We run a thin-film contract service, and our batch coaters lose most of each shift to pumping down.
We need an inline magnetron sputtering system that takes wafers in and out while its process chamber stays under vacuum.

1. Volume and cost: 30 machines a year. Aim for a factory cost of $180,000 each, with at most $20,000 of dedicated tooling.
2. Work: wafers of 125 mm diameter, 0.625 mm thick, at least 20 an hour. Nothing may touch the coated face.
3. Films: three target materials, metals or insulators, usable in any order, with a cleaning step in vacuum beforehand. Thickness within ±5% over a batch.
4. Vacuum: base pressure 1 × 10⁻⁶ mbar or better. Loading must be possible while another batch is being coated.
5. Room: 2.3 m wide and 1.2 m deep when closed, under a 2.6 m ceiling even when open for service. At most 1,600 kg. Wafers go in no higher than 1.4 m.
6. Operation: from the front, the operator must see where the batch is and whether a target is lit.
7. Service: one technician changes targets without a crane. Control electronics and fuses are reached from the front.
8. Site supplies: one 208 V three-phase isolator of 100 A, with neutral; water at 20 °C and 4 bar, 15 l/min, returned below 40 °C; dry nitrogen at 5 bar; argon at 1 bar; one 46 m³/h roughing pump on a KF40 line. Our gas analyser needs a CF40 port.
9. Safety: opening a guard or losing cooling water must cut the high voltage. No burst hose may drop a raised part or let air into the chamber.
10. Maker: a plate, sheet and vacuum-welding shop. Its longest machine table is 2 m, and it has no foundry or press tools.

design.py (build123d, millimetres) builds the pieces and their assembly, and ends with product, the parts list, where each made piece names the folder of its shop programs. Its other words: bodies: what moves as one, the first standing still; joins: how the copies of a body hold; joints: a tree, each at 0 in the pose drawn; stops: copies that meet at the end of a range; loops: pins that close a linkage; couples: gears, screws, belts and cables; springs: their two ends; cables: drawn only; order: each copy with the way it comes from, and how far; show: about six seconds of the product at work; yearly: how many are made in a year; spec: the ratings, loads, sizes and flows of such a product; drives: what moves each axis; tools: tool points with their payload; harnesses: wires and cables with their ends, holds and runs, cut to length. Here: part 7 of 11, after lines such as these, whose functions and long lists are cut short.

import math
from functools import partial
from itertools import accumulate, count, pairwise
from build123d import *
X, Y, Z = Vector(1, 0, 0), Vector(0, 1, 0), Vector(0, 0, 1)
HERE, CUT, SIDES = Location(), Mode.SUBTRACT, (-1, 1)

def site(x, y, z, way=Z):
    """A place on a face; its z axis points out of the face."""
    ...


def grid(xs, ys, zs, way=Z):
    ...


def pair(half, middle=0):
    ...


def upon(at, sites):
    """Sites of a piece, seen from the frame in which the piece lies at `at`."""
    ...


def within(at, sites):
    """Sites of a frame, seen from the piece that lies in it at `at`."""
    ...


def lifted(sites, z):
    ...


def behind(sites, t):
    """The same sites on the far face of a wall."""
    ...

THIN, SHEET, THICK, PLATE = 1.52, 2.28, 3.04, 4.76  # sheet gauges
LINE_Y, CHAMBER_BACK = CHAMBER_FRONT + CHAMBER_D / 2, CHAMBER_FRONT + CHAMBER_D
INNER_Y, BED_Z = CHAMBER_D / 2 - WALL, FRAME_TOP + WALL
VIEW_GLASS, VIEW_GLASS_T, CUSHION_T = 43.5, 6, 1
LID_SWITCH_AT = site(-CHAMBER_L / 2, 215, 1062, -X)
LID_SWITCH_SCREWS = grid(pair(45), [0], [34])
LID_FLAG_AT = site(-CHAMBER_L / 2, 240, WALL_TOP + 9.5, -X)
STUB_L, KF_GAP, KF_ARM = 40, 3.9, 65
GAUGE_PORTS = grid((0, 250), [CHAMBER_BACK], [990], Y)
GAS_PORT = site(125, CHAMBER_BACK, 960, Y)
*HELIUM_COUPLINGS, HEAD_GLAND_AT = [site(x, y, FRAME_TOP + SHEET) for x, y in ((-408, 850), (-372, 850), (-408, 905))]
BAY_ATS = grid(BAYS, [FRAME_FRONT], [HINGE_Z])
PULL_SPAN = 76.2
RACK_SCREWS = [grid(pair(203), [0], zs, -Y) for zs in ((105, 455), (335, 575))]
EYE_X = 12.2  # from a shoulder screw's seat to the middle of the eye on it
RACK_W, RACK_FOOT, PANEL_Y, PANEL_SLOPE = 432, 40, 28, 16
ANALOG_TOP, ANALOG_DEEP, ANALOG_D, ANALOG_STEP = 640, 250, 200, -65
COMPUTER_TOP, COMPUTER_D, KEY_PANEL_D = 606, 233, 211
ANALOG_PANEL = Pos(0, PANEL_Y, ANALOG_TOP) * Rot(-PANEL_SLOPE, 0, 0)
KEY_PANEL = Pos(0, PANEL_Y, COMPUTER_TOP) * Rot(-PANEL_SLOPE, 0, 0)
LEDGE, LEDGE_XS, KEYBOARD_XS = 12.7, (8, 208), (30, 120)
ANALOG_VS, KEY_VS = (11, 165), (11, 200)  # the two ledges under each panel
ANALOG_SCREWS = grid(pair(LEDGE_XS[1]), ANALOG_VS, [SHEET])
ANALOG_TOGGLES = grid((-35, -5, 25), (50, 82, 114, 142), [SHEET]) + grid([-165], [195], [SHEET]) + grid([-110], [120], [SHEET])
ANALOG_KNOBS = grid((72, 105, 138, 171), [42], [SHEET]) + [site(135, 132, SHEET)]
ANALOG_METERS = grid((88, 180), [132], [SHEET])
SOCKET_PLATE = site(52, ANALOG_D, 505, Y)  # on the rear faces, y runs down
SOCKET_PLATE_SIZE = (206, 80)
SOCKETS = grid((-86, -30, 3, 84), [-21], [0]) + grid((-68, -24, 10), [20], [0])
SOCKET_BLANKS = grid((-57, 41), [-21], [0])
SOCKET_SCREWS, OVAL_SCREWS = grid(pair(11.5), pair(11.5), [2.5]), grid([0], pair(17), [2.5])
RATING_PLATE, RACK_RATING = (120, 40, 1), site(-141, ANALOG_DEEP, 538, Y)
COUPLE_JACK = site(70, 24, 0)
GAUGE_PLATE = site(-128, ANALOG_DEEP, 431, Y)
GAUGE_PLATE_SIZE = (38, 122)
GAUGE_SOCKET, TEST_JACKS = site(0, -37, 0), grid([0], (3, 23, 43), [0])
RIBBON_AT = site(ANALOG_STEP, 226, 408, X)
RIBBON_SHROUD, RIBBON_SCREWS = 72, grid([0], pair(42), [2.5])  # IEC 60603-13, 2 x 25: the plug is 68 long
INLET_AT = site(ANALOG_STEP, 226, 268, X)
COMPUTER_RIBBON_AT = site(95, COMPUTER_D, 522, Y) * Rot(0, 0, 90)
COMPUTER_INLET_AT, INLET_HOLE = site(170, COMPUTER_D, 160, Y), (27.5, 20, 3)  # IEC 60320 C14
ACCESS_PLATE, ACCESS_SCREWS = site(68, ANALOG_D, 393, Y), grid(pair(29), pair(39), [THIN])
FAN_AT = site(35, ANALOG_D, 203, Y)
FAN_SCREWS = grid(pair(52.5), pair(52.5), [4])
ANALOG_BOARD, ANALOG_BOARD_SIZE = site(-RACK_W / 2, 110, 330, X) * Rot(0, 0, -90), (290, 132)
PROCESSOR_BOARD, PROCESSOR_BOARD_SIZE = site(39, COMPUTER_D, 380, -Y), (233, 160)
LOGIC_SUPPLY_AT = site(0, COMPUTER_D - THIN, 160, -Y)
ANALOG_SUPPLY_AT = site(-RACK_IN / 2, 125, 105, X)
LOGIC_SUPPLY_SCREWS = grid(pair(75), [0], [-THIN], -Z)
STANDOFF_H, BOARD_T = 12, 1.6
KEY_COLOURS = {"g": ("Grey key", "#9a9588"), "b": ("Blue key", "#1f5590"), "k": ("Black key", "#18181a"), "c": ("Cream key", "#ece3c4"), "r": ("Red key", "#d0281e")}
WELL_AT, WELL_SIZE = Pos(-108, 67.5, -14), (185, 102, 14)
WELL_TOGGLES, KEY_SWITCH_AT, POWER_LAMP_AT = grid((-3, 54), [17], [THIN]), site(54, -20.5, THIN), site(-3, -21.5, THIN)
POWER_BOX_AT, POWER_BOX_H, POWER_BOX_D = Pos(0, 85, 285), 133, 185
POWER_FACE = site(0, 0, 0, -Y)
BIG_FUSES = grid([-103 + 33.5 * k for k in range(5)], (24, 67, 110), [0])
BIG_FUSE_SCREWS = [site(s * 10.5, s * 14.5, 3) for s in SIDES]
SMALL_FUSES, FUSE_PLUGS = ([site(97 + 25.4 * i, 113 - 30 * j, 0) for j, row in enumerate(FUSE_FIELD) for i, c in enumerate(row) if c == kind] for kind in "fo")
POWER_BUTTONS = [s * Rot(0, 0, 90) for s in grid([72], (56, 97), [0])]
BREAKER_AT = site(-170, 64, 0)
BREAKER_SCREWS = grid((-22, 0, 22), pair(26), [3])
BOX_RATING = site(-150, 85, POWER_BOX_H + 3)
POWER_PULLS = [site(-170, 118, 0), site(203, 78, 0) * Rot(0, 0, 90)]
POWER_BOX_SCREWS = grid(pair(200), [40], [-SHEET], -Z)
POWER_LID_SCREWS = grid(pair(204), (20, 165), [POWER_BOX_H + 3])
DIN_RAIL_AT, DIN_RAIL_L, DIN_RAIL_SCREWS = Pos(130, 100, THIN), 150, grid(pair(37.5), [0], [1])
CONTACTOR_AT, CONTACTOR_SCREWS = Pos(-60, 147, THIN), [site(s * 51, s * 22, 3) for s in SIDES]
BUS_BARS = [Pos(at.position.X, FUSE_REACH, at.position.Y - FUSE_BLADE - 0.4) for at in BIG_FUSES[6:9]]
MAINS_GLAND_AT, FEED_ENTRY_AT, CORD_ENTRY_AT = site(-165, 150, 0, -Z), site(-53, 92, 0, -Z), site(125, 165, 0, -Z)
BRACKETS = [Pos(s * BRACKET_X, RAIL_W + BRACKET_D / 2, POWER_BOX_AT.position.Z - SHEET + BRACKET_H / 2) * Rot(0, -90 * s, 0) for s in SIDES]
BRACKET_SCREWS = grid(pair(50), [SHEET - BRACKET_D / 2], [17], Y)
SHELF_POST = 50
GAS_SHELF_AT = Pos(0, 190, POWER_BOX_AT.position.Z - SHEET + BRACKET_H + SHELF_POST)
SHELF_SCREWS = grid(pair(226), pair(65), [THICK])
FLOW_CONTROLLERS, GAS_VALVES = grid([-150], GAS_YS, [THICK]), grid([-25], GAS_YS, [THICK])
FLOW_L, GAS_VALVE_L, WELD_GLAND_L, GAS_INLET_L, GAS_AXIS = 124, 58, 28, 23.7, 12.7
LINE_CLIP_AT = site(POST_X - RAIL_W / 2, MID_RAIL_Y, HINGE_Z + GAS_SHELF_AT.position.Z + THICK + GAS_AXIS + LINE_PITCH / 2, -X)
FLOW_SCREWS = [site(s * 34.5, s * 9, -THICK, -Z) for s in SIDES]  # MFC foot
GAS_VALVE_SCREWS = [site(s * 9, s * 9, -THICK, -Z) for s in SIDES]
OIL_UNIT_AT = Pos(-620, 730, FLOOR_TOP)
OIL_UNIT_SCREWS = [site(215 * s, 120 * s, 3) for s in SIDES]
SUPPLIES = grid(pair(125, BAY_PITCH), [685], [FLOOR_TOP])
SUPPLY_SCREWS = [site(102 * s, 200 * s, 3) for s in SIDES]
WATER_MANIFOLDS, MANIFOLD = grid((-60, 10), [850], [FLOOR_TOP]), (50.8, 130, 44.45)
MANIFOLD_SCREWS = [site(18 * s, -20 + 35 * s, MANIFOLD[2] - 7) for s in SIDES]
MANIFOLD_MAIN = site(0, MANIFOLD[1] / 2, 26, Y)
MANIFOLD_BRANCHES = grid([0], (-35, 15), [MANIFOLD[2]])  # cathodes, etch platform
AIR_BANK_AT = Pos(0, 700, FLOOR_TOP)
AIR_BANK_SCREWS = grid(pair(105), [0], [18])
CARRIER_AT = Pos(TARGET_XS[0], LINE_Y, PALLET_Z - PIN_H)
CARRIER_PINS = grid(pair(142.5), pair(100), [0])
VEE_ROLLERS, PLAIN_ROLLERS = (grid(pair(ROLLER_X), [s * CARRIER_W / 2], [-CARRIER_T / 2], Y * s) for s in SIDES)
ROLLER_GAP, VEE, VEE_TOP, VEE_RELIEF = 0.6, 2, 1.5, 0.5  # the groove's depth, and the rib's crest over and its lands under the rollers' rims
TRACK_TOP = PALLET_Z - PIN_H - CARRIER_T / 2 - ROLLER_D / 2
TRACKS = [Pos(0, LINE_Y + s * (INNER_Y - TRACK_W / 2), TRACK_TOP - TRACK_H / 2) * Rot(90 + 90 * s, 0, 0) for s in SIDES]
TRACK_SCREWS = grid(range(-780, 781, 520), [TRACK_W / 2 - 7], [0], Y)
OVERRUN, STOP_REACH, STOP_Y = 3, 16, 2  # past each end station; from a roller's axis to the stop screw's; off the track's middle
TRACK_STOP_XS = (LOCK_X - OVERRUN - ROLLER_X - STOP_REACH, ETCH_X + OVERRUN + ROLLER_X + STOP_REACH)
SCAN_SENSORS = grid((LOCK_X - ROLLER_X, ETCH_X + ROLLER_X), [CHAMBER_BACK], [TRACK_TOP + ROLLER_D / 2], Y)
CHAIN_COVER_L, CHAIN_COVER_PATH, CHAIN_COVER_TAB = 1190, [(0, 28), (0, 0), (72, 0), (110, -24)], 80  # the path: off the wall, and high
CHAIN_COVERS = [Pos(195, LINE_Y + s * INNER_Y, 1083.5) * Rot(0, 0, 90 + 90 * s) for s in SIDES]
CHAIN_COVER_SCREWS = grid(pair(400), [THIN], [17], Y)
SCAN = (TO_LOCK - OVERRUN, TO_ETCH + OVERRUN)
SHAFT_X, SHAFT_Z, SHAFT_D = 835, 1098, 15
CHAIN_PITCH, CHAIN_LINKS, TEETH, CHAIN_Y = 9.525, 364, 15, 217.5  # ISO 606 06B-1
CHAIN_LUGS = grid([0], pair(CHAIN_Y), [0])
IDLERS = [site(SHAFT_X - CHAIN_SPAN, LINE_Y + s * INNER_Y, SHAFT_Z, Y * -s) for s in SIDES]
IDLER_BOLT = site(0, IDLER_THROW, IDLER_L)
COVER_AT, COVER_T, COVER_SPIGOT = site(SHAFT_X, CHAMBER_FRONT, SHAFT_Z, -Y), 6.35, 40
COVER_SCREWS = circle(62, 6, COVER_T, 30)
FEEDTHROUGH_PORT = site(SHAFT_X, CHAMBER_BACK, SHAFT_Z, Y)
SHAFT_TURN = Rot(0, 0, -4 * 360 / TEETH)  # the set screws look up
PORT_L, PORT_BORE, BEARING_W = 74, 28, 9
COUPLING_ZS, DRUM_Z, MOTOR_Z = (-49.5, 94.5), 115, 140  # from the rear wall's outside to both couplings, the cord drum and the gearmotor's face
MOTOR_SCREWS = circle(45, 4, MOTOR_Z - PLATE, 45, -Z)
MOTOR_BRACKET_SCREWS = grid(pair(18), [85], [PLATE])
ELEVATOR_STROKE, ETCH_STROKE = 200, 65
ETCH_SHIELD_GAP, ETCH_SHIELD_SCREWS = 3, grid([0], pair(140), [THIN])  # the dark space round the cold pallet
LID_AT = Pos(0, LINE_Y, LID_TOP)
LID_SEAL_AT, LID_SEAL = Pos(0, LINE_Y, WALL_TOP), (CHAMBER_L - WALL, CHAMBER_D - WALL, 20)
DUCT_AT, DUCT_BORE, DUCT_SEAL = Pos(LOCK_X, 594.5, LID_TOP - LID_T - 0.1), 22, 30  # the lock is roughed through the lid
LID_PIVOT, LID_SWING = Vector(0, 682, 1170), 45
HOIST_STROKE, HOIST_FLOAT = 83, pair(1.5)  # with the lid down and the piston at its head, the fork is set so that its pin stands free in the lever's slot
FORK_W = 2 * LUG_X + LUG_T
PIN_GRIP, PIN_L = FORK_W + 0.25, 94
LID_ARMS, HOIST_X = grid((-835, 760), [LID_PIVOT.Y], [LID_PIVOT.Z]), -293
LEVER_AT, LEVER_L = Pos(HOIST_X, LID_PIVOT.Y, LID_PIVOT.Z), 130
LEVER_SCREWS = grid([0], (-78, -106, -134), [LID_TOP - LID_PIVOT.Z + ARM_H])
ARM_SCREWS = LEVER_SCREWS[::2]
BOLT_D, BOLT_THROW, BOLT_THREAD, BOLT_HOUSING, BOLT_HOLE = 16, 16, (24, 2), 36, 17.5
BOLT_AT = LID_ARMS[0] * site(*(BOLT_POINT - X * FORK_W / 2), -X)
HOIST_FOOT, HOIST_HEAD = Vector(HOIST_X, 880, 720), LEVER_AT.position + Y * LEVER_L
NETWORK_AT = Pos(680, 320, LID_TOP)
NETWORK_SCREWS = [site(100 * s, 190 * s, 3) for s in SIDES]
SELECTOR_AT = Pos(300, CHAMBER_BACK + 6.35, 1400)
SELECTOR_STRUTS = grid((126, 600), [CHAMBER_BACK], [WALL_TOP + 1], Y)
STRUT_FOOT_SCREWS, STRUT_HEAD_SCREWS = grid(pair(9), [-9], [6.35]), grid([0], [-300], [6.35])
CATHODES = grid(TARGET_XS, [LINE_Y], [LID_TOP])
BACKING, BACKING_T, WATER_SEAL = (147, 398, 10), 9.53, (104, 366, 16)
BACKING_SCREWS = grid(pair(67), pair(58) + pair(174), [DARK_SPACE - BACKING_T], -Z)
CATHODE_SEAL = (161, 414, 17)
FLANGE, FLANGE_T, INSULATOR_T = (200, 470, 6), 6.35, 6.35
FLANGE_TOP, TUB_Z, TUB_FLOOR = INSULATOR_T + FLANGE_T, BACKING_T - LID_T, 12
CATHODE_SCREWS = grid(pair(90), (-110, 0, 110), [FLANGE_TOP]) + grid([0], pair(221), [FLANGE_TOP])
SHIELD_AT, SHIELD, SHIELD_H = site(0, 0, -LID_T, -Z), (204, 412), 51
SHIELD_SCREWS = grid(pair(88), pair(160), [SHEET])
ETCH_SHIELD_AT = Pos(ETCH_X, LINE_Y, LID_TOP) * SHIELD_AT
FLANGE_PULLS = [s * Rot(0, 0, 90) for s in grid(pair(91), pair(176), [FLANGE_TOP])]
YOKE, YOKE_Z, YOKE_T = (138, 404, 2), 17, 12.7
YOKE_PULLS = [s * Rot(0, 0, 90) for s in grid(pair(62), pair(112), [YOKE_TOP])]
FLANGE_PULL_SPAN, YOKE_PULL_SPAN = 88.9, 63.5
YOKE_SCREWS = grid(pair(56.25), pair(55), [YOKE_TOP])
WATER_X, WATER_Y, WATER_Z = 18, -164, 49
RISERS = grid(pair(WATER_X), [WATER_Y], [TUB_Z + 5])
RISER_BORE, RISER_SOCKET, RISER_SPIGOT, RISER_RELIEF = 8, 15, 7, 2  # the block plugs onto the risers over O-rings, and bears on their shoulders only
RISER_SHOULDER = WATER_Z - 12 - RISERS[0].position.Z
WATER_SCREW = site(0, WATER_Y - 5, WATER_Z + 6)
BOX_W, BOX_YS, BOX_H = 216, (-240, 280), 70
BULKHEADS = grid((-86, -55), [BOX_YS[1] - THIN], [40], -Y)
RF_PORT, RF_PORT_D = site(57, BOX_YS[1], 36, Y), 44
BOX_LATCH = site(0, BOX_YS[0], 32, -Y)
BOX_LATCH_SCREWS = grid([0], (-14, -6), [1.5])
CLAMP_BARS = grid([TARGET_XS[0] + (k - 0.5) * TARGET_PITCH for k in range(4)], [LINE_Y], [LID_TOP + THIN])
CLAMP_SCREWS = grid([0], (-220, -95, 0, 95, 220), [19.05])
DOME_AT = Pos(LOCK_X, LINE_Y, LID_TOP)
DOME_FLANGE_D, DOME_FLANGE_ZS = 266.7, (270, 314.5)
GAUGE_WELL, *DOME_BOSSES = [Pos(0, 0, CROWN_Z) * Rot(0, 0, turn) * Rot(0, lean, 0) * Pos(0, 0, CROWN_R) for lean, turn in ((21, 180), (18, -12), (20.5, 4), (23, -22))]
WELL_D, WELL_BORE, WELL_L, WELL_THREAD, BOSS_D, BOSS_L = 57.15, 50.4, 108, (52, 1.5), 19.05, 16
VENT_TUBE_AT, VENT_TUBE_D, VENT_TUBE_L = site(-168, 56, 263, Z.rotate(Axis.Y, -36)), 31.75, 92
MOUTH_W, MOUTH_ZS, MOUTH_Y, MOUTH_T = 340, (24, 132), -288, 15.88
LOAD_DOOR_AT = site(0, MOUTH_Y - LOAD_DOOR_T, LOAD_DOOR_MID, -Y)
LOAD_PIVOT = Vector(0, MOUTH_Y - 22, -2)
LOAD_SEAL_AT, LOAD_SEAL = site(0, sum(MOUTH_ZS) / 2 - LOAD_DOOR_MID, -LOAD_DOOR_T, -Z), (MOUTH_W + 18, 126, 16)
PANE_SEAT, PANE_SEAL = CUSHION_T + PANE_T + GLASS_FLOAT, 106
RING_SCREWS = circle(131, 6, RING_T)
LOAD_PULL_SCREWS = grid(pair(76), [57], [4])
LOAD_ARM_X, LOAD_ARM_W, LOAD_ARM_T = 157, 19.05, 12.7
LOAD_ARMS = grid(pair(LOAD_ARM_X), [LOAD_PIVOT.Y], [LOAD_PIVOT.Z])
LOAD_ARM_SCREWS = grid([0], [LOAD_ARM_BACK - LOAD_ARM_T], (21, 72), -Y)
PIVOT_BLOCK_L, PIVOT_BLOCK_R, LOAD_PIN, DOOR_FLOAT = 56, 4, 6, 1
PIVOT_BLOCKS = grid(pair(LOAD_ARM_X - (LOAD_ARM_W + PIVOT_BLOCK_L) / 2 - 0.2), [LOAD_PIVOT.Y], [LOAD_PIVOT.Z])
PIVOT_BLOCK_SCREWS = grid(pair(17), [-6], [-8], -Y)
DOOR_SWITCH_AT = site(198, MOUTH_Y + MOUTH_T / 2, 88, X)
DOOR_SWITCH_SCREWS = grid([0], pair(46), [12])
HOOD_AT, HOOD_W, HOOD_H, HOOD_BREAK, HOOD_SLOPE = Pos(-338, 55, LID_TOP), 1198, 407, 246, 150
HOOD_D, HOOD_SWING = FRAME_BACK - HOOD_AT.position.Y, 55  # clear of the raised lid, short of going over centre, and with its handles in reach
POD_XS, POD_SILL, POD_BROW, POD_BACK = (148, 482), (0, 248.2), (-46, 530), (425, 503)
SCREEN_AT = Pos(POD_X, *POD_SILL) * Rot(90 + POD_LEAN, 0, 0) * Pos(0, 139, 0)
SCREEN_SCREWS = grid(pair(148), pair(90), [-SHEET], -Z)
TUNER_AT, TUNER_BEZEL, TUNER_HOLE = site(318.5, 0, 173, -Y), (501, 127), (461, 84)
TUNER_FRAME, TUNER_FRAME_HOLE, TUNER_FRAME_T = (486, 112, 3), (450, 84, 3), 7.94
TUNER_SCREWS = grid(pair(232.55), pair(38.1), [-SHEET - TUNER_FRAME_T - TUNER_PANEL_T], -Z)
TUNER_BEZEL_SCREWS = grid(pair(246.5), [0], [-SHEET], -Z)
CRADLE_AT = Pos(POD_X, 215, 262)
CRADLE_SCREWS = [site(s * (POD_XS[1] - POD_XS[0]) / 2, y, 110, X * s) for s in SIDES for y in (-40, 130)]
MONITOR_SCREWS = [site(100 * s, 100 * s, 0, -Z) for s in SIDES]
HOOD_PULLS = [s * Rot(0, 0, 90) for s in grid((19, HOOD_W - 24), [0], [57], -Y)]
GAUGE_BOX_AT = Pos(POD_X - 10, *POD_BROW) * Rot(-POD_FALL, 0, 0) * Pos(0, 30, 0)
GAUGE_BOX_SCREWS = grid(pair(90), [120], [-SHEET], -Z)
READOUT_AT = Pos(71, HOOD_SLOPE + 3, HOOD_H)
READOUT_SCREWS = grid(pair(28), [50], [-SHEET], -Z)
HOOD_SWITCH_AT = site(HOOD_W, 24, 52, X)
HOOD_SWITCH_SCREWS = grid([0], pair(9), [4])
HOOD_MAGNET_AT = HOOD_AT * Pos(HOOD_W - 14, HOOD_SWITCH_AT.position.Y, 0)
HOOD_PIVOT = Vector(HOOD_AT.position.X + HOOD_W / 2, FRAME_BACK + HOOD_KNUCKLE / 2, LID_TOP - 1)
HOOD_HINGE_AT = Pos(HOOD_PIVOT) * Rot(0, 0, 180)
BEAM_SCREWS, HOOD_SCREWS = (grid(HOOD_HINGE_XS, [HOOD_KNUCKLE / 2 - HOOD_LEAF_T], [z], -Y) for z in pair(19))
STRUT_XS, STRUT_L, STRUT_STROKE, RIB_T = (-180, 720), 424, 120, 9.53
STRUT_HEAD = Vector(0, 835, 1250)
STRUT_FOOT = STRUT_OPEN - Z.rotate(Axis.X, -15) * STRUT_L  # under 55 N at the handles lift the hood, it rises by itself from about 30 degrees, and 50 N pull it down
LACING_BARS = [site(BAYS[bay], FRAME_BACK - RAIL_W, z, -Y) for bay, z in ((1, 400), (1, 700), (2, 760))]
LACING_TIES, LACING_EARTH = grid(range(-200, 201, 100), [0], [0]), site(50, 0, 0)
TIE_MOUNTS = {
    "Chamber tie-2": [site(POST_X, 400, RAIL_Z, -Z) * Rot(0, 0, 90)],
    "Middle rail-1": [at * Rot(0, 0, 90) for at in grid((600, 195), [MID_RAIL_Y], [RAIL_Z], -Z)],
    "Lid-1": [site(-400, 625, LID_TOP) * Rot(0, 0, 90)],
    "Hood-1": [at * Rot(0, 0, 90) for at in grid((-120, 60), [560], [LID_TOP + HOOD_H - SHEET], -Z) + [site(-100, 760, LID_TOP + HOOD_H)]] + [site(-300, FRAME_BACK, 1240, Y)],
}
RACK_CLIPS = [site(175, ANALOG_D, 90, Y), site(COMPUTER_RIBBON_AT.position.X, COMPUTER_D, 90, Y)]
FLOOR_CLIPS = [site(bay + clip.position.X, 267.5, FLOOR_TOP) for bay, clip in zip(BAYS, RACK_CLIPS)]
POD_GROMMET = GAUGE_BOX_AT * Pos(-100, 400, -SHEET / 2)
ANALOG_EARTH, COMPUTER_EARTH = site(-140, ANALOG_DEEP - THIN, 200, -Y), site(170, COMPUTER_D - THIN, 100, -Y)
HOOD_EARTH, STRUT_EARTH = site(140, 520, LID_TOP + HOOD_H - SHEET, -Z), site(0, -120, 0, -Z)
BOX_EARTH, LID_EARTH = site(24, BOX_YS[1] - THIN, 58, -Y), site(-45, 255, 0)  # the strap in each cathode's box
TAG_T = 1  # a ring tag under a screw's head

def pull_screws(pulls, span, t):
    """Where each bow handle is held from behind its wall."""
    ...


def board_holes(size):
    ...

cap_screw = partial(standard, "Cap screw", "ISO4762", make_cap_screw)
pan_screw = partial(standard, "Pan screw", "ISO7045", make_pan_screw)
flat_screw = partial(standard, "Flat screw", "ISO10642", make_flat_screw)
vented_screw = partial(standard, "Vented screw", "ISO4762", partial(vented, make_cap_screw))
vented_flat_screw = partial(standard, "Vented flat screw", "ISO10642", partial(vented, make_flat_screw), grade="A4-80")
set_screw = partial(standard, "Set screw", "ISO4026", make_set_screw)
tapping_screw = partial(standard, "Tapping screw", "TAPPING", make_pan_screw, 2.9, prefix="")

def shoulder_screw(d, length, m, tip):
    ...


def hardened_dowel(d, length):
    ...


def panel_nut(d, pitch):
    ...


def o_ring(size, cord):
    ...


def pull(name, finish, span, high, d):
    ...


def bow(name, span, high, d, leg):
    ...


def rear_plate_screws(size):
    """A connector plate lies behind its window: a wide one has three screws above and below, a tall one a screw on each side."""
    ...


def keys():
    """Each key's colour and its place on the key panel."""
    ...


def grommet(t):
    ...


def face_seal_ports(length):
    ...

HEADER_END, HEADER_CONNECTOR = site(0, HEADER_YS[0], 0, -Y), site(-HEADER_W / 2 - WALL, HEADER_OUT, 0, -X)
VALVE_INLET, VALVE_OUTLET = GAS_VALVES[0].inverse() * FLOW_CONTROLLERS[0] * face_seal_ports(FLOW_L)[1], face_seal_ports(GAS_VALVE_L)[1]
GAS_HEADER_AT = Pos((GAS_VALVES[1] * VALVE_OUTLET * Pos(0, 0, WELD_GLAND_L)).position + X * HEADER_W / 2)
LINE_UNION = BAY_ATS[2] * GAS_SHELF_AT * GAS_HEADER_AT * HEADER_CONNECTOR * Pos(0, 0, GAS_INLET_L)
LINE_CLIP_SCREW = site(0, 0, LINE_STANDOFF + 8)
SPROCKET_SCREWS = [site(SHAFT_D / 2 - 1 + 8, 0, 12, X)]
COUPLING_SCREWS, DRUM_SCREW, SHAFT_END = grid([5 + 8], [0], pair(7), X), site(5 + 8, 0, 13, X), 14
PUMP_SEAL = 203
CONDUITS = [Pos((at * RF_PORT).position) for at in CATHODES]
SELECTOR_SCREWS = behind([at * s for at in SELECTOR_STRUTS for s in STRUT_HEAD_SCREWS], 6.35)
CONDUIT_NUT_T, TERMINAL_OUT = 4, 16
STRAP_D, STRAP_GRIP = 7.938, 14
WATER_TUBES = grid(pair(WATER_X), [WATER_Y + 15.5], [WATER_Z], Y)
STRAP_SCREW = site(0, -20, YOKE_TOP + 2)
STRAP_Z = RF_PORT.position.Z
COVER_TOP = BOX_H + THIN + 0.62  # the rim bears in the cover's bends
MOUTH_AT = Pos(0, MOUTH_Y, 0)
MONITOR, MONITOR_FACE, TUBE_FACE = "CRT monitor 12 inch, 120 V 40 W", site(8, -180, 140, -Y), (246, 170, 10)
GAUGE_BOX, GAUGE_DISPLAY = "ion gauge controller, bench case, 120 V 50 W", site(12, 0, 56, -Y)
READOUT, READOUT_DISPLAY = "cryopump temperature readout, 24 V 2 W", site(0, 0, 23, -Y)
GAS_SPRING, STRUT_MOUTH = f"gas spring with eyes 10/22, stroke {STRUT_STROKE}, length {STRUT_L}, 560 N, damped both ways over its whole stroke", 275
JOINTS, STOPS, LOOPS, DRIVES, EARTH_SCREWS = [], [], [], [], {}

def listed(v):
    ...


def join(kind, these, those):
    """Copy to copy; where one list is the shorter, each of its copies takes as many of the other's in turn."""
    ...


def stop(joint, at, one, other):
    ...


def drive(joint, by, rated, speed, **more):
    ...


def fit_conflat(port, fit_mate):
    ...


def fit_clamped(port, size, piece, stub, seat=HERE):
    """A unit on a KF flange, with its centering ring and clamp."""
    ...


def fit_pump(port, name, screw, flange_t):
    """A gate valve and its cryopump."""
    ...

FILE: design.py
def fit_transport(shop):
    for at, way in zip(TRACKS, (Y, -Y)):
        shop.put("Carrier track", [at], [way * 60, Z * 160])
    shop.screw(vented_screw, (6, 30), TRACK_SCREWS, TRACKS, travel=50)
    stop_sites = [site(x, (at * Pos(0, STOP_Y, 0)).position.Y, TRACK_TOP - drop) for at, drop in zip(TRACKS, (VEE_RELIEF, 0)) for x in TRACK_STOP_XS]
    shop.screw(cap_screw, (10, 16), stop_sites[:2], then=Y * 120)  # their heads stand higher than the rollers' axles, so a roller can't climb them
    buffers = shop.screw(cap_screw, (10, 16), stop_sites[2:], then=-Y * 120)
    truck = shop.aside("carrier", CARRIER_AT, "scan")
    carrier = truck.put("Carrier")
    join("weld", truck.put("Chain lug", CHAIN_LUGS), carrier)  # TIG, on two sides, so that the joint is pumped out
    join("press", truck.put("Carrier pin", CARRIER_PINS), carrier)
    truck.insert("Vee roller", VEE_ROLLERS)
    rollers = truck.insert("Track roller", PLAIN_ROLLERS)
    shop.mount(truck, Z, 250)
    shop.joint("scan", "slide", CARRIER_AT.position, X, SCAN, after={"elevator": PICK_UP})
    for end, roller, buffer in zip(SCAN, rollers, buffers):
        stop("scan", end, roller, buffer)

    for at, name in zip(IDLERS, ("front idler", "rear idler")):
        wall = shop.on(at)
        wall.put("Idler eccentric", travel=20)
        wall.on(body=name).put("Idler sprocket", [Pos(0, 0, INNER_Y - CHAIN_Y) * Rot(0, 180, 0)], travel=30)
        wall.put("Idler bolt", [IDLER_BOLT], travel=78)
        shop.joint(name, "hinge", (at * Pos(0, 0, INNER_Y - CHAIN_Y)).position, Y)

    line = shop.on(site(SHAFT_X, LINE_Y, SHAFT_Z, Y) * SHAFT_TURN, "drive shaft")
    rear = shop.on(FEEDTHROUGH_PORT)
    turning, (inner, outer), nose = rear.on(SHAFT_TURN, "drive shaft"), grid([0], [0], COUPLING_ZS), [Pos(0, 0, -PORT_L)]
    rear_rings = rear.step(rear.add("Bearing outer ring", nose) + turning.add("Bearing inner ring", nose), -Z)
    wheels = [site(0, 0, s * CHAIN_Y, Z * -s) for s in SIDES]
    line.put("Drive sprocket", wheels, X, 100)
    shaft = line.put("Drive shaft", way=-Z, travel=600)
    join("press", rear_rings, ["Drive port-1", *shaft])
    turning.put("Shaft coupling", [inner], travel=70)
    fit_conflat(rear, lambda stage, at: stage.step(stage.add("Feedthrough housing", [at]) + turning.add("Feedthrough shaft", [at])))
    turning.screw(set_screw, (6, 8), COUPLING_SCREWS, [inner], travel=20)
    line.screw(set_screw, (6, 8), SPROCKET_SCREWS, wheels, travel=14)
    cap = shop.aside("shaft cover", COVER_AT)
    cover = cap.put("Shaft cover")
    rings = cap.step(cap.add("Bearing outer ring", [Pos(0, 0, -21)]) + cap.on(body="drive shaft").add("Bearing inner ring", [Pos(0, 0, -21)]), -Z)
    join("press", rings, cover + shaft)
    cap.seal([site(0, 0, 0, -Z)], 49, 2.62)
    shop.mount(cap, -Y)
    shop.screw(flat_screw, (4, 16), COVER_SCREWS, [COVER_AT])
    turning.put("Shaft coupling", [outer], travel=30)
    unit = rear.aside("scan motor")
    unit.put("Motor bracket")
    motor = unit.step(rear.add("Scan motor case", [Pos(0, 0, MOTOR_Z)]) + turning.add("Scan motor shaft", [Pos(0, 0, MOTOR_Z)]), Z, 30)
    unit.screw(cap_screw, (5, 16), MOTOR_SCREWS)
    spindle = unit.on(SHAFT_TURN * Pos(0, 0, DRUM_Z), "drive shaft")
    spindle.put("Cord drum", way=-Z, travel=45)
    spindle.screw(set_screw, (6, 8), [DRUM_SCREW])
    rear.mount(unit, Z, 30)
    rear.screw(cap_screw, (10, 16), MOTOR_BRACKET_SCREWS)
    turning.screw(set_screw, (6, 8), COUPLING_SCREWS, [outer])
    shop.put("Chain", grid([SHAFT_X], pair(CHAIN_Y, LINE_Y), [SHAFT_Z], Y), in_place="wound")
    shop.joint("drive shaft", "hinge", (SHAFT_X, LINE_Y, SHAFT_Z), Y)
    drive("scan", motor, 400, 70)  # 10 N m and 30 rpm at the sprocket's pitch radius


def fit_chain_covers(shop):
    """Each goes in under the chain's upper run, with its eave tipped up."""
    for wall in map(shop.on, CHAIN_COVERS):
        wall.put("Chain cover", way=[Y * 75, Z * 160], turn={"at": wall.point((0, *CHAIN_COVER_PATH[0])), "axis": wall.way(X), "angle": 15})
    shop.screw(vented_screw, (6, 16), CHAIN_COVER_SCREWS, CHAIN_COVERS, travel=80)


def fit_deck(shop):
    for piece, sites in (("Helium coupling", HELIUM_COUPLINGS), ("Cable gland", [HEAD_GLAND_AT])):
        shop.put(piece, sites)
        shop.insert(panel_nut(20, 1.5), behind(sites, SHEET), 80)


def fit_rear(shop):
    shop.insert("Scan sensor", SCAN_SENSORS, 45)
    for k, (at, gauge) in enumerate(zip(lifted(GAUGE_PORTS, STUB_L), ("Ion gauge", "Process gauge"))):
        fit_clamped(shop.on(at), 25, gauge, f"Stub KF25x65-{k + 1}")
    gland, line = shop.insert("Weld gland", lifted([GAS_PORT], GAS_INLET_L), 20), shop.put("Gas line", way=[Y * 3, -Z * 420, -Y * 205, X * 950])
    join("weld", gland + shop.insert("Weld gland", [LINE_UNION], 20, -1), line)  # orbital
    join("clamp", shop.put("Line clip", [LINE_CLIP_AT], [Y * 50, X * 20]), line)
    shop.screw(pan_screw, (4, 45), [LINE_CLIP_SCREW], [LINE_CLIP_AT])
    shop.insert("Lid switch", [LID_SWITCH_AT])
    shop.screw(pan_screw, (4, 45), LID_SWITCH_SCREWS, [LID_SWITCH_AT])


def fit_tie_mounts(stage, copy):
    join("glue", stage.insert("Tie mount", within(stage.at, TIE_MOUNTS[copy]), 20), [copy])


def fit_services(shop):
    fit_tie_mounts(shop, "Chamber tie-2")
    fit_tie_mounts(shop, "Middle rail-1")
    for number, at in enumerate(FLOOR_CLIPS, 1):
        join("glue", shop.insert("Ribbon clip", [at], 20), [f"Bay floor-{number}"])
    EARTH_SCREWS["frame"] = shop.screw(cap_screw, (6, 16), lifted([LACING_EARTH], TAG_T), LACING_BARS[:2])
    for piece, places, length, screws in (
        ("Oil unit", [OIL_UNIT_AT], 16, OIL_UNIT_SCREWS),
        ("DC supply", SUPPLIES[:1], 16, SUPPLY_SCREWS),
        ("RF generator", SUPPLIES[1:], 16, SUPPLY_SCREWS),
        ("Air valve bank", [AIR_BANK_AT], 25, AIR_BANK_SCREWS),
        ("Water manifold", WATER_MANIFOLDS, 45, MANIFOLD_SCREWS),
    ):
        shop.put(piece, places, [Z * 15, Y * 600])
        shop.screw(cap_screw, (6, length), screws, places, travel=length + 10)
    for at, kind in zip(WATER_MANIFOLDS, ("water fitting", "flow switch")):
        shop.insert("Main water fitting", [at * MANIFOLD_MAIN])
        for branch, port in zip(("Cathode", "Etch"), MANIFOLD_BRANCHES):
            shop.insert(f"{branch} {kind}", [at * port])


def fit_pivots(stage, points, travel=PIN_L + 2):
    heads = [site(*(p - X * FORK_W / 2), X) for p in points]
    stage.insert("Pivot pin", heads, travel, -1, singly=True)
    stage.insert("Pivot nut", lifted(heads, PIN_GRIP), 26, singly=True)

def fit_lid(shop):
    ram = shop.on(site(*HOIST_FOOT, HOIST_HEAD - HOIST_FOOT), "hoist barrel")
    cylinder = ram.step(ram.add("Hoist cylinder") + ram.on(body="hoist").add("Hoist piston"), Z, 500)
    fit_pivots(shop, [HOIST_FOOT], 160)

    join("rests", shop.seal([LID_SEAL_AT], LID_SEAL, 5.33), ["Chamber rim-1"])
    shop.seal([DUCT_AT], DUCT_SEAL, 3.53)
    top = shop.aside("lid", body="lid")
    plate = top.put("Lid", [LID_AT])
    join("weld", top.insert("Lid flag", [LID_FLAG_AT]), plate)
    fit_dome(top.on(DOME_AT), plate)
    shields = [at * SHIELD_AT for at in CATHODES]
    top.put("Dark space shield", shields, -Z)
    top.screw(vented_screw, (6, 16), SHIELD_SCREWS, shields)
    top.put("Etch shield", [ETCH_SHIELD_AT], -Z)
    top.screw(vented_screw, (6, 16), ETCH_SHIELD_SCREWS, [ETCH_SHIELD_AT])
    top.put("Lid arm", LID_ARMS)
    top.put("Hoist lever", [LEVER_AT])
    top.screw(cap_screw, (12, 65), ARM_SCREWS, LID_ARMS)
    top.screw(cap_screw, (12, 65), LEVER_SCREWS, [LEVER_AT])
    shop.mount(top, Z, 200)
    fit_pivots(shop, [at.position for at in LID_ARMS + [LEVER_AT]])
    fit_pivots(shop.on(body="hoist"), [HOIST_HEAD])
    shop.joint("lid", "hinge", LID_PIVOT, -X, (0, LID_SWING), after={"hood": HOOD_SWING, "elevator": -ELEVATOR_STROKE}, holds_by=cylinder)
    shop.joint("hoist barrel", "hinge", HOIST_FOOT, X)
    ram.joint("hoist", "slide", (0, 0, 280), Z, (-HOIST_STROKE, 0))
    LOOPS.append({"between": ["hoist", "lid"], "at": listed(HOIST_HEAD), "axis": listed(X)})
    drive("lid", cylinder, 1900, 3, brake=True)  # 15 kN on the rod side at 70 bar, on a lever of 128; the valve on the cylinder is its brake
    lug = shop.on(BOLT_AT)
    plunger = lug.step(lug.add("Plunger body") + lug.on(body="lid bolt").add("Plunger pin"), Z, 30)
    lug.joint("lid bolt", "slide", (0, 0, 0), -Z, (0, BOLT_THROW), after={"hood": HOOD_SWING, "elevator": -ELEVATOR_STROKE, "lid": LID_SWING}, holds_by=plunger)


def fit_cathode(lid, at, number):
    seat = lid.on(at)
    seat.seal([HERE], CATHODE_SEAL, 3.53)
    seat.put("Cathode insulator")
    seat.seal([Pos(0, 0, INSULATOR_T)], CATHODE_SEAL, 3.53)
    core = seat.aside(f"cathode {number}")
    body, flange = core.put("Cathode body"), core.put("Cathode flange")
    join("braze", flange, body)
    join("braze", core.put(bow("Cathode handle", FLANGE_PULL_SPAN, 21, 8, 6), FLANGE_PULLS), flange)
    risers = core.put("Water riser", RISERS)
    join("solder", risers, body)  # silver, by torch
    core.seal([site(0, 0, TUB_Z, -Z)], WATER_SEAL, 3.53)
    bonded = core.aside(f"target {number}", Pos(0, 0, TUB_Z))
    join("solder", bonded.put("Backing plate"), bonded.put("Target", [Pos(0, 0, -BACKING_T)], -Z))  # indium
    core.mount(bonded, -Z)
    core.screw(vented_flat_screw, (5, 20), BACKING_SCREWS, [Pos(0, 0, TUB_Z)])  # tightened to 2.5 N m; class 80, as the water pries the plate's rim
    pack = core.aside(f"magnet pack {number}")
    yoke = pack.put("Magnet yoke")
    join("braze", pack.put(bow("Yoke handle", YOKE_PULL_SPAN, 22, 7, 12), YOKE_PULLS), yoke)
    for loop in ("Outer magnets", "Inner magnets"):
        join("glue", pack.put(loop, [Pos(0, 0, YOKE_Z)], -Z), yoke)  # epoxy
    core.mount(pack)
    core.screw(cap_screw, (4, 25), YOKE_SCREWS)
    core.insert(o_ring(13.6, 2.62), lifted(RISERS, RISER_SHOULDER + RISER_SPIGOT / 2), 20)
    water = core.aside(f"water block {number}")
    brass = water.put("Water block", [Pos(0, WATER_Y, WATER_Z)])
    connectors = water.insert("Hose connector", WATER_TUBES, 20)
    join("solder", connectors, brass)
    core.mount(water)
    core.screw(cap_screw, (6, 45), [WATER_SCREW])
    seat.mount(core)
    seat.put("Insulating bush", CATHODE_SCREWS)
    seat.screw(cap_screw, (6, 25), lifted(CATHODE_SCREWS, 4))

    shield = seat.aside(f"cathode box {number}")
    join("weld", shield.put("Cathode box"), shield.put("Box side", way=X))  # TIG, dressed flush
    unions = shield.from_front("Water bulkhead", BULKHEADS, THIN, (16, 1))
    EARTH_SCREWS[number] = shield.screw(tapping_screw, (6.5,), lifted([BOX_EARTH], TAG_T))
    EARTH_SCREWS[number] += seat.screw(pan_screw, (4, 8), lifted([LID_EARTH], TAG_T))
    seat.mount(shield)
    conduit = lid.put("Conduit", [CONDUITS[number - 1]], Y, 25)
    seat.insert("Conduit nut", behind([RF_PORT], THIN), TERMINAL_OUT, then=Z * 80)
    feed = seat.aside(f"power strap {number}")
    strap = feed.put("Power strap", [Pos(0, 0, STRAP_Z)])
    join("solder", feed.put("Strap lug", lifted([STRAP_SCREW], -2), -X), strap)
    seat.mount(feed, [-Y * (STRAP_GRIP + 1), Z * 80])
    join("crimp", strap, conduit)  # the nut swages a ferrule onto the tube
    seat.screw(cap_screw, (5, 16), [STRAP_SCREW])
    hoses = [copy for piece in ("Feed hose", "Return hose") for copy in seat.put(piece, in_place="threaded")]
    join("crimp", hoses, connectors)  # at both ends a nut swages a ferrule onto the hose
    join("crimp", hoses, unions)
    return conduit


def fit_box_cover(lid, at, number):
    seat, cover, catch = lid.on(at), f"cover {number}", f"catch {number}"
    seat.on(body=cover).put("Box cover", [site(0, sum(BOX_YS) / 2, COVER_TOP, -Z)], travel=30)
    front = seat.on(BOX_LATCH)
    parts = front.step(front.add("Catch base") + front.on(body=catch).add("Catch lever"))
    front.screw(tapping_screw, (6.5,), BOX_LATCH_SCREWS)
    front.joint(catch, "hinge", (0, 2, 7), X, (0, 60), holds_by=parts)
    seat.joint(cover, "slide", (0, 0, BOX_H), Z, (0, 40), after={catch: 60, "hood": HOOD_SWING}, comes_out=True, holds_by="hand")


def fit_cathodes(shop):
    lid = shop.on(body="lid")
    conduits = [copy for k, at in enumerate(CATHODES) for copy in fit_cathode(lid, at, k + 1)]
    lid.put("Clamp bar", CLAMP_BARS, travel=100)
    lid.screw(cap_screw, (10, 35), CLAMP_SCREWS, CLAMP_BARS)
    for k, at in enumerate(CATHODES):
        fit_box_cover(lid, at, k + 1)
    lid.insert("Selector strut", SELECTOR_STRUTS, 20)
    lid.screw(cap_screw, (6, 16), STRUT_FOOT_SCREWS, SELECTOR_STRUTS)
    join("press", conduits, lid.put("Target selector", [SELECTOR_AT], travel=100))  # they plug into its outlets
    lid.screw(cap_screw, (6, 16), SELECTOR_SCREWS)
    lid.put("Matching network", [NETWORK_AT])
    lid.screw(cap_screw, (6, 16), NETWORK_SCREWS, [NETWORK_AT])
    EARTH_SCREWS["lid"] = lid.screw(cap_screw, (6, 16), lifted([STRUT_EARTH], TAG_T), SELECTOR_STRUTS[:1])
    fit_tie_mounts(lid, "Lid-1")
    lid.put("Hood magnet", [HOOD_MAGNET_AT])


def fit_dome(dome, lid):
    top = Pos(0, 0, DOME_FLANGE_ZS[1])
    shell, head = dome.put("Dome shell"), dome.put("Dome head")
    ports = dome.put("Dome flange", [top]) + dome.insert("Vent tube", [VENT_TUBE_AT], 30) + dome.insert("Gauge well", [GAUGE_WELL]) + dome.insert("Dome boss", DOME_BOSSES)
    plates = dome.put("Snout plate", grid([0], [0], (MOUTH_ZS[0] - PLATE, MOUTH_ZS[1])), -Y)
    sides = dome.put("Snout side", grid(pair((MOUTH_W + PLATE) / 2), [0], [0]), -Y, 100)
    mouth = dome.put("Mouth flange", [MOUTH_AT], -Y)
    for these, those in ((lid + head + plates + sides, shell), (ports, head), (plates + sides, mouth)):
        join("weld", these, those)  # TIG, sealed inside and stitched outside
    dome.insert("Lock ion gauge", lifted([GAUGE_WELL], WELL_L), 90)
    dome.insert("Rough gauge", lifted(DOME_BOSSES, BOSS_L))
    dome.insert("Vent fitting", lifted([VENT_TUBE_AT * Rot(0, 0, 20)], VENT_TUBE_L), 20)
    dome.seal([top], PUMP_SEAL, 3.53)
    fit_pump(dome.on(top), "lock gate", "Sealing screw", DOME_FLANGE_ZS[1] - DOME_FLANGE_ZS[0])
    dome.insert("Door switch", [DOOR_SWITCH_AT], 20)
    dome.screw(cap_screw, (4, 25), DOOR_SWITCH_SCREWS, [DOOR_SWITCH_AT])


def fit_load_door(shop):
    lid = shop.on(DOME_AT, "lid")
    blocks = lid.put("Pivot block", PIVOT_BLOCKS, -Y)
    lid.screw(cap_screw, (4, 25), PIVOT_BLOCK_SCREWS, PIVOT_BLOCKS)
    door = lid.aside("load door", body="load door")
    face = door.on(LOAD_DOOR_AT)
    plate = face.put("Load door")
    face.seal([Pos(0, 0, -PANE_SEAT)], PANE_SEAL, 3.53)
    face.put("Door pane", [Pos(0, 0, -CUSHION_T)])
    face.put("Pane cushion")
    face.put("Window ring")
    face.screw(flat_screw, (4, 16), RING_SCREWS)
    face.put("Load door pull", [Pos(0, LOAD_PULL_SCREWS[0].position.Y, 0)])
    face.screw(flat_screw, (4, 12), LOAD_PULL_SCREWS)
    join("snap", face.seal([LOAD_SEAL_AT], LOAD_SEAL, 3.53), plate)
    arms = door.put("Door arm", LOAD_ARMS, -Y)
    door.screw(flat_screw, (5, 20), LOAD_ARM_SCREWS, LOAD_ARMS)
    lid.mount(door, -Y)
    pins = [site(s * (LOAD_ARM_X + LOAD_ARM_W / 2 - 40), LOAD_PIVOT.Y, LOAD_PIVOT.Z, X * s) for s in SIDES]
    join("press", lid.insert(hardened_dowel(LOAD_PIN, 40), pins, 45), blocks)
    lid.joint("load door", "hinge", LOAD_PIVOT, X, (0, 90), holds_by="hand")  # shut, it leans on its seal past the pivot, and then the vacuum holds it
    stop("load door", 0, plate[0], "Mouth flange-1")
    stop("load door", 90, arms[0], "Lid-1")


def fit_hood(shop):
    struts = []
    for x, side in zip(STRUT_XS, ("left", "right")):
        foot, head = (p + X * (x + EYE_X) for p in (STRUT_FOOT, STRUT_HEAD))
        strut = shop.on(site(*head, foot - head), f"{side} spring tube")
        shop.step(strut.add("Gas spring tube") + strut.on(body=f"{side} spring rod").add("Gas spring rod", [Pos(0, 0, (foot - head).length)]), X, 20)
        shop.insert(shoulder_screw(10, 25, 8, 13), [site(x, foot.Y, foot.Z, X)], 40)
        struts.append((x, side, foot, head, strut))
    hood = shop.aside("hood", HOOD_AT, "hood")
    skin = hood.put("Hood")
    inner = hood.put("Hood rib", within(HOOD_AT, [Pos(STRUT_HEAD + X * x) for x in STRUT_XS]), -Y)
    inner += hood.insert("Tuner frame", [TUNER_AT], 40, -1)
    dormer = hood.aside("screen pod")
    pod = dormer.put("Screen pod")
    cheeks = dormer.put("Pod cheek", [Pos(POD_XS[0] + SHEET / 2, 0, 0)], -X) + dormer.put("Pod cheek", [Pos(POD_XS[1] - SHEET / 2, 0, 0)], X)
    hood.mount(dormer, Z, 200)
    inner += hood.put("Hood cheek", [Pos(SHEET / 2, 0, 0)], -X) + hood.put("Hood cheek", [Pos(HOOD_W - SHEET / 2, 0, 0)], X)
    join("weld", inner + pod + cheeks, skin)  # TIG, dressed flush
    join("weld", cheeks, pod)
    join("weld", hood.insert("Earth tab", within(HOOD_AT, [HOOD_EARTH])), skin)  # spot welds
    fit_tie_mounts(hood, "Hood-1")
    join("snap", hood.insert(grommet(SHEET), [POD_GROMMET], 20), pod)
    hood.insert("Screen bezel", [SCREEN_AT])
    hood.screw(pan_screw, (3, 6), SCREEN_SCREWS, [SCREEN_AT], travel=120)
    for at, case, face, face_at, screws, size in (
        (GAUGE_BOX_AT, "Gauge controller", "Gauge display", GAUGE_DISPLAY, GAUGE_BOX_SCREWS, (4, 10)),
        (READOUT_AT, "Readout case", "Readout display", READOUT_DISPLAY, READOUT_SCREWS, (3, 10)),
    ):
        hood.step(hood.add(case, [at]) + hood.add(face, [at * face_at]))
        hood.screw(pan_screw, size, screws, [at])
    tray = hood.aside("monitor", CRADLE_AT)
    tray.put("Monitor cradle")
    seat = tray.on(Pos(0, 0, SHEET))
    seat.step(seat.add("Monitor base") + seat.add("Monitor case") + seat.add("Monitor screen", [MONITOR_FACE]), Z, 220)
    tray.screw(pan_screw, (4, 10), MONITOR_SCREWS)
    hood.mount(tray, -Z, 520)
    hood.screw(tapping_screw, (6.5,), CRADLE_SCREWS, [CRADLE_AT])
    hood.insert("Tuner bezel", [TUNER_AT])
    hood.screw(pan_screw, (3, 6), TUNER_BEZEL_SCREWS, [TUNER_AT])
    hood.insert("Tuner case", lifted([TUNER_AT], -SHEET - TUNER_FRAME_T), 40, -1)
    hood.screw(pan_screw, (5, 10), TUNER_SCREWS, [TUNER_AT])
    hood.insert(pull("Hood handle", "black paint", PULL_SPAN, 26, 8), HOOD_PULLS)
    hood.screw(pan_screw, (4, 10), pull_screws(HOOD_PULLS, PULL_SPAN, SHEET))
    hood.insert("Hood switch", [HOOD_SWITCH_AT])
    hood.screw(tapping_screw, (9.5,), HOOD_SWITCH_SCREWS, [HOOD_SWITCH_AT])
    buffer = hood.put("Hood buffer", way=-Z, travel=20)
    join("glue", buffer, skin)
    shop.mount(hood, Z, 450)
    hinge = shop.on(HOOD_HINGE_AT)
    hinge.step(hinge.add("Hood hinge fixed leaf") + hinge.on(body="hood").add("Hood hinge moving leaf"), -Y)
    hinge.screw(pan_screw, (4, 8), BEAM_SCREWS)
    hinge.on(body="hood").screw(pan_screw, (4, 8), HOOD_SCREWS)
    shop.joint("hood", "hinge", HOOD_PIVOT, -X, (0, HOOD_SWING), holds_by=["Gas spring tube-1", "Gas spring rod-1"])
    stop("hood", 0, buffer[0], "Lid-1")
    for x, side, foot, head, strut in struts:
        shop.on(body="hood").insert(shoulder_screw(10, 25, 8, 13), [site(x, head.Y, head.Z, X)], 40, then=-Z * 150)
        shop.on(body="hood").joint(strut.body, "hinge", head, X)
        strut.joint(f"{side} spring rod", "slide", (0, 0, STRUT_MOUTH), Z, (0, round(STRUT_L - (foot - head).length, 2)))
        LOOPS.append({"between": [f"{side} spring rod", "frame"], "at": listed(foot), "axis": listed(X)})


def fit_sockets(face, sockets, **how):
    piece, screws = ("Circular socket", SOCKET_SCREWS) if sockets is SOCKETS else ("Oval socket", OVAL_SCREWS)
    face.insert(piece, sockets, 20)
    face.screw(tapping_screw, (6.5,), screws, sockets, **how)
    face.insert("Circular plug", sockets, 20)


def fit_board(rack, chassis, piece, at, size, supply, earth):
    join("weld", rack.insert("Earth tab", [earth], 20), chassis)  # spot welds
    wall = rack.on(at)
    middle, corners = board_holes(size)[:2], board_holes(size)[2:]
    snaps = wall.put("Snap standoff", middle, -Z, 20)
    join("press", snaps + wall.put("Standoff", corners, -Z, 20), chassis)
    join("snap", wall.put(piece, [Pos(0, 0, STANDOFF_H)], travel=20), snaps)
    to_front = (at.inverse() * Pos(0, 100, at.position.Z)).position
    wall.screw(pan_screw, (3, 6), lifted(corners, STANDOFF_H + BOARD_T), travel=50, then=to_front)
    rack.insert("Logic supply", [supply])
    rack.screw(pan_screw, (4, 8), LOGIC_SUPPLY_SCREWS, [supply])


def fit_rack(door, chassis_piece, top, panel, vs):
    """The welded chassis that both racks have."""
    rack = door.aside(f"{door.name} rack")
    chassis = rack.put(chassis_piece)
    inner = rack.put("Rack floor", [Pos(0, 101, RACK_FOOT)], -Z) + rack.put("Rack lip", [Pos(0, PANEL_Y - 2.5, top)])
    inner += rack.on(panel).put("Panel ledge", [Pos(0, vs[0], 0), Pos(0, vs[1], 0) * Rot(0, 0, 180)])
    join("weld", inner, chassis)  # TIG
    join("weld", rack.put("Stay arm", way=-Z), chassis + inner[:1])
    return rack, chassis


def fit_analog_rack(door):
    rack, chassis = fit_rack(door, "Analog chassis", ANALOG_TOP, ANALOG_PANEL, ANALOG_VS)
    fit_board(rack, chassis, "Analog board", ANALOG_BOARD, ANALOG_BOARD_SIZE, ANALOG_SUPPLY_AT, ANALOG_EARTH)
    plates = []
    for piece, at, size, sockets in (("Socket plate", SOCKET_PLATE, SOCKET_PLATE_SIZE, SOCKETS), ("Gauge plate", GAUGE_PLATE, GAUGE_PLATE_SIZE, [GAUGE_SOCKET])):
        plates.append(rack.on(at * Pos(0, 0, -THIN)))
        plates[-1].put(piece, way=-Z, travel=20)
        rack.screw(tapping_screw, (6.5,), rear_plate_screws(size), [at])
        fit_sockets(plates[-1], sockets)
    join("snap", plates[0].put("Small hole plug", SOCKET_BLANKS[:1]) + plates[0].put("Large hole plug", SOCKET_BLANKS[1:]), ["Socket plate-1"])
    join("press", plates[0].put("Thermocouple jack", [COUPLE_JACK]), ["Socket plate-1"])  # its spring clip holds it
    join("press", plates[1].put("Test jack", TEST_JACKS), ["Gauge plate-1"])
    rack.insert("Ribbon header", [RIBBON_AT], 20)
    rack.screw(tapping_screw, (6.5,), RIBBON_SCREWS, [RIBBON_AT])
    join("glue", rack.insert("Ribbon clip", RACK_CLIPS[:1], 20) + rack.insert("Rating plate", [RACK_RATING], 20), chassis)
    rack.insert("Access plate", [ACCESS_PLATE])
    rack.screw(tapping_screw, (6.5,), ACCESS_SCREWS, [ACCESS_PLATE])
    rack.insert("Rack fan", [FAN_AT])
    rack.screw(tapping_screw, (9.5,), FAN_SCREWS, [FAN_AT])
    fit_sockets(rack, [INLET_AT], travel=22)
    face = rack.aside("analog panel", ANALOG_PANEL)
    panel = face.put("Analog panel")
    face.from_behind("Toggle switch", ANALOG_TOGGLES, SHEET, (6, 0.75))
    face.from_behind("Potentiometer", ANALOG_KNOBS, SHEET, (10, 0.75))
    join("press", face.put("Control knob", ANALOG_KNOBS), [f"Potentiometer-{k + 1}" for k in range(len(ANALOG_KNOBS))])
    join("press", face.put("Edge meter", ANALOG_METERS), panel)  # their spring clips hold them
    rack.on(ANALOG_PANEL).mount(face)
    rack.screw(pan_screw, (3, 10), ANALOG_SCREWS, [ANALOG_PANEL])
    door.mount(rack, Y)
    door.put("Smoked window", way=-Y)
    door.screw(tapping_screw, (9.5,), lifted(RACK_SCREWS[0], 3))


def fit_computer(door):
    rack, chassis = fit_rack(door, "Computer chassis", COMPUTER_TOP, KEY_PANEL, KEY_VS)
    fit_board(rack, chassis, "Processor board", PROCESSOR_BOARD, PROCESSOR_BOARD_SIZE, LOGIC_SUPPLY_AT, COMPUTER_EARTH)
    rack.insert("Ribbon header", [COMPUTER_RIBBON_AT], 20)
    rack.screw(tapping_screw, (6.5,), RIBBON_SCREWS, [COMPUTER_RIBBON_AT])
    join("glue", rack.insert("Ribbon clip", RACK_CLIPS[1:], 20), chassis)
    join("snap", rack.insert("Appliance inlet", [COMPUTER_INLET_AT], 30), chassis)
    top = rack.on(KEY_PANEL)
    pad = top.aside("key board")
    board = pad.put("Key board", [Pos(0, 0, -LEDGE - BOARD_T)])
    for colour, (piece, _) in KEY_COLOURS.items():
        join("solder", pad.put(piece, [Pos(x, y, -LEDGE) for c, x, y in keys() if c == colour]), board)
    top.mount(pad, [Y * 2.2, -Z * 30, Y * 15 - Z * 55, -X * 60])
    top.screw(pan_screw, (3, 6), grid(KEYBOARD_XS, KEY_VS, [-LEDGE - BOARD_T], -Z), travel=40)
    top.put("Key panel")
    face = top.aside("switch panel")
    well = face.on(WELL_AT)
    panel, tray = face.put("Switch panel"), well.put("Switch well", way=-Z)
    join("weld", panel, tray)
    well.from_behind("Toggle switch", WELL_TOGGLES, THIN, (6, 0.75))
    well.from_front("Key switch", [KEY_SWITCH_AT], THIN, (16, 1))
    join("snap", well.insert("Lit button", [POWER_LAMP_AT], 40), tray)
    top.mount(face)
    top.put("Thumb screw", grid([s * x for x in LEDGE_XS for s in SIDES], KEY_VS, [SHEET]))
    door.mount(rack, Y)
    door.screw(tapping_screw, (6.5,), RACK_SCREWS[1])


def fit_bolts(box, sites, grip, length):
    box.screw(pan_screw, (4, length), behind(sites, grip))
    box.insert("Brass nut", sites, 140)

def fit_power_bay(shop):
    bay = shop.on(BAY_ATS[2])
    bay.put("Bay bracket", BRACKETS, Y, 10)
    bay.screw(pan_screw, (4, 8), BRACKET_SCREWS, BRACKETS)
    posts = lifted(upon(GAS_SHELF_AT, SHELF_SCREWS), -THICK - SHELF_POST)
    bay.put("Shelf standoff", posts, travel=20)
    shelf = bay.aside("gas shelf", GAS_SHELF_AT)
    shelf.put("Gas shelf")
    shelf.put("Flow controller", FLOW_CONTROLLERS)
    shelf.screw(pan_screw, (4, 8), FLOW_SCREWS, FLOW_CONTROLLERS)
    shelf.put("Gas valve", GAS_VALVES, X, 20)
    shelf.screw(pan_screw, (4, 8), GAS_VALVE_SCREWS, GAS_VALVES)
    mixer = shelf.aside("gas header")
    glands, header = mixer.put("Weld gland", [at * VALVE_OUTLET for at in GAS_VALVES]), mixer.put("Gas header", [GAS_HEADER_AT], X, 20)
    join("weld", glands, header)  # TIG, purged
    for piece, port in (("Header plug", HEADER_END), ("Gas inlet", HEADER_CONNECTOR)):
        join("weld", mixer.insert(piece, [GAS_HEADER_AT * port], 10), header)
    shelf.mount(mixer, X, 20)
    shelf.insert("Weld gland", [at * face_seal_ports(FLOW_L)[0] for at in FLOW_CONTROLLERS], 20)
    bay.mount(shelf, [X * 14, -Y * 25 + Z * 2, -X * 14, -Y * 325])
    bay.screw(pan_screw, (4, 10), SHELF_SCREWS, [GAS_SHELF_AT], travel=45, then=-Y * 320)

    box = bay.aside("power box", POWER_BOX_AT)
    face = box.on(POWER_FACE)
    shell, panel = box.put("Power box"), face.put("Fuse panel")
    join("weld", panel + face.put("Power box back", [Pos(0, 0, -POWER_BOX_D)], -Z), shell)  # TIG
    face.put(pull("Door handle", "chrome", PULL_SPAN, 26, 8), POWER_PULLS)
    for at, s in zip(POWER_PULLS, SIDES):
        face.screw(pan_screw, (4, 8), pull_screws([at], PULL_SPAN, SHEET), then=X * -30 * s)
    holders = face.put("Large fuse holder", BIG_FUSES)
    face.screw(tapping_screw, (9.5,), BIG_FUSE_SCREWS, BIG_FUSES)
    for phase, at in enumerate(BUS_BARS):
        join("solder", box.put("Bus bar", [at], [Y * 15, Z * 140]), holders[phase::3])
    for piece, sites in (("Small fuse holder", SMALL_FUSES), ("Small hole plug", FUSE_PLUGS), ("Lit button", POWER_BUTTONS)):
        join("snap", face.put(piece, sites), panel)
    face.put("Main breaker", [BREAKER_AT], travel=80)
    face.screw(tapping_screw, (9.5,), BREAKER_SCREWS, [BREAKER_AT])
    rail = box.put("Din rail", [DIN_RAIL_AT], [Z * 10, -X * 40, Z * 140])
    fit_bolts(box, upon(DIN_RAIL_AT, DIN_RAIL_SCREWS), 1 + THIN, 8)  # on bare metal: the rail's terminals earth the box
    join("snap", box.put("Terminal row", [DIN_RAIL_AT], [Z * 20, -X * 40, Z * 140]), rail)
    box.put("Main contactor", [CONTACTOR_AT], travel=140)
    fit_bolts(box, upon(CONTACTOR_AT, CONTACTOR_SCREWS), 3 + THIN, 10)
    box.from_front("Mains gland", [MAINS_GLAND_AT], THIN, (32, 1.5))
    join("snap", box.insert("Feed entry", [FEED_ENTRY_AT], 20) + box.insert("Cord entry", [CORD_ENTRY_AT], 20), shell)
    join("glue", box.put("Power box lid", [Pos(0, 0, POWER_BOX_H)]), box.put("Rating plate", [BOX_RATING]))
    box.screw(tapping_screw, (9.5,), POWER_LID_SCREWS)
    bay.mount(box, -Y, 350)
    bay.screw(tapping_screw, (6.5,), POWER_BOX_SCREWS, [POWER_BOX_AT])
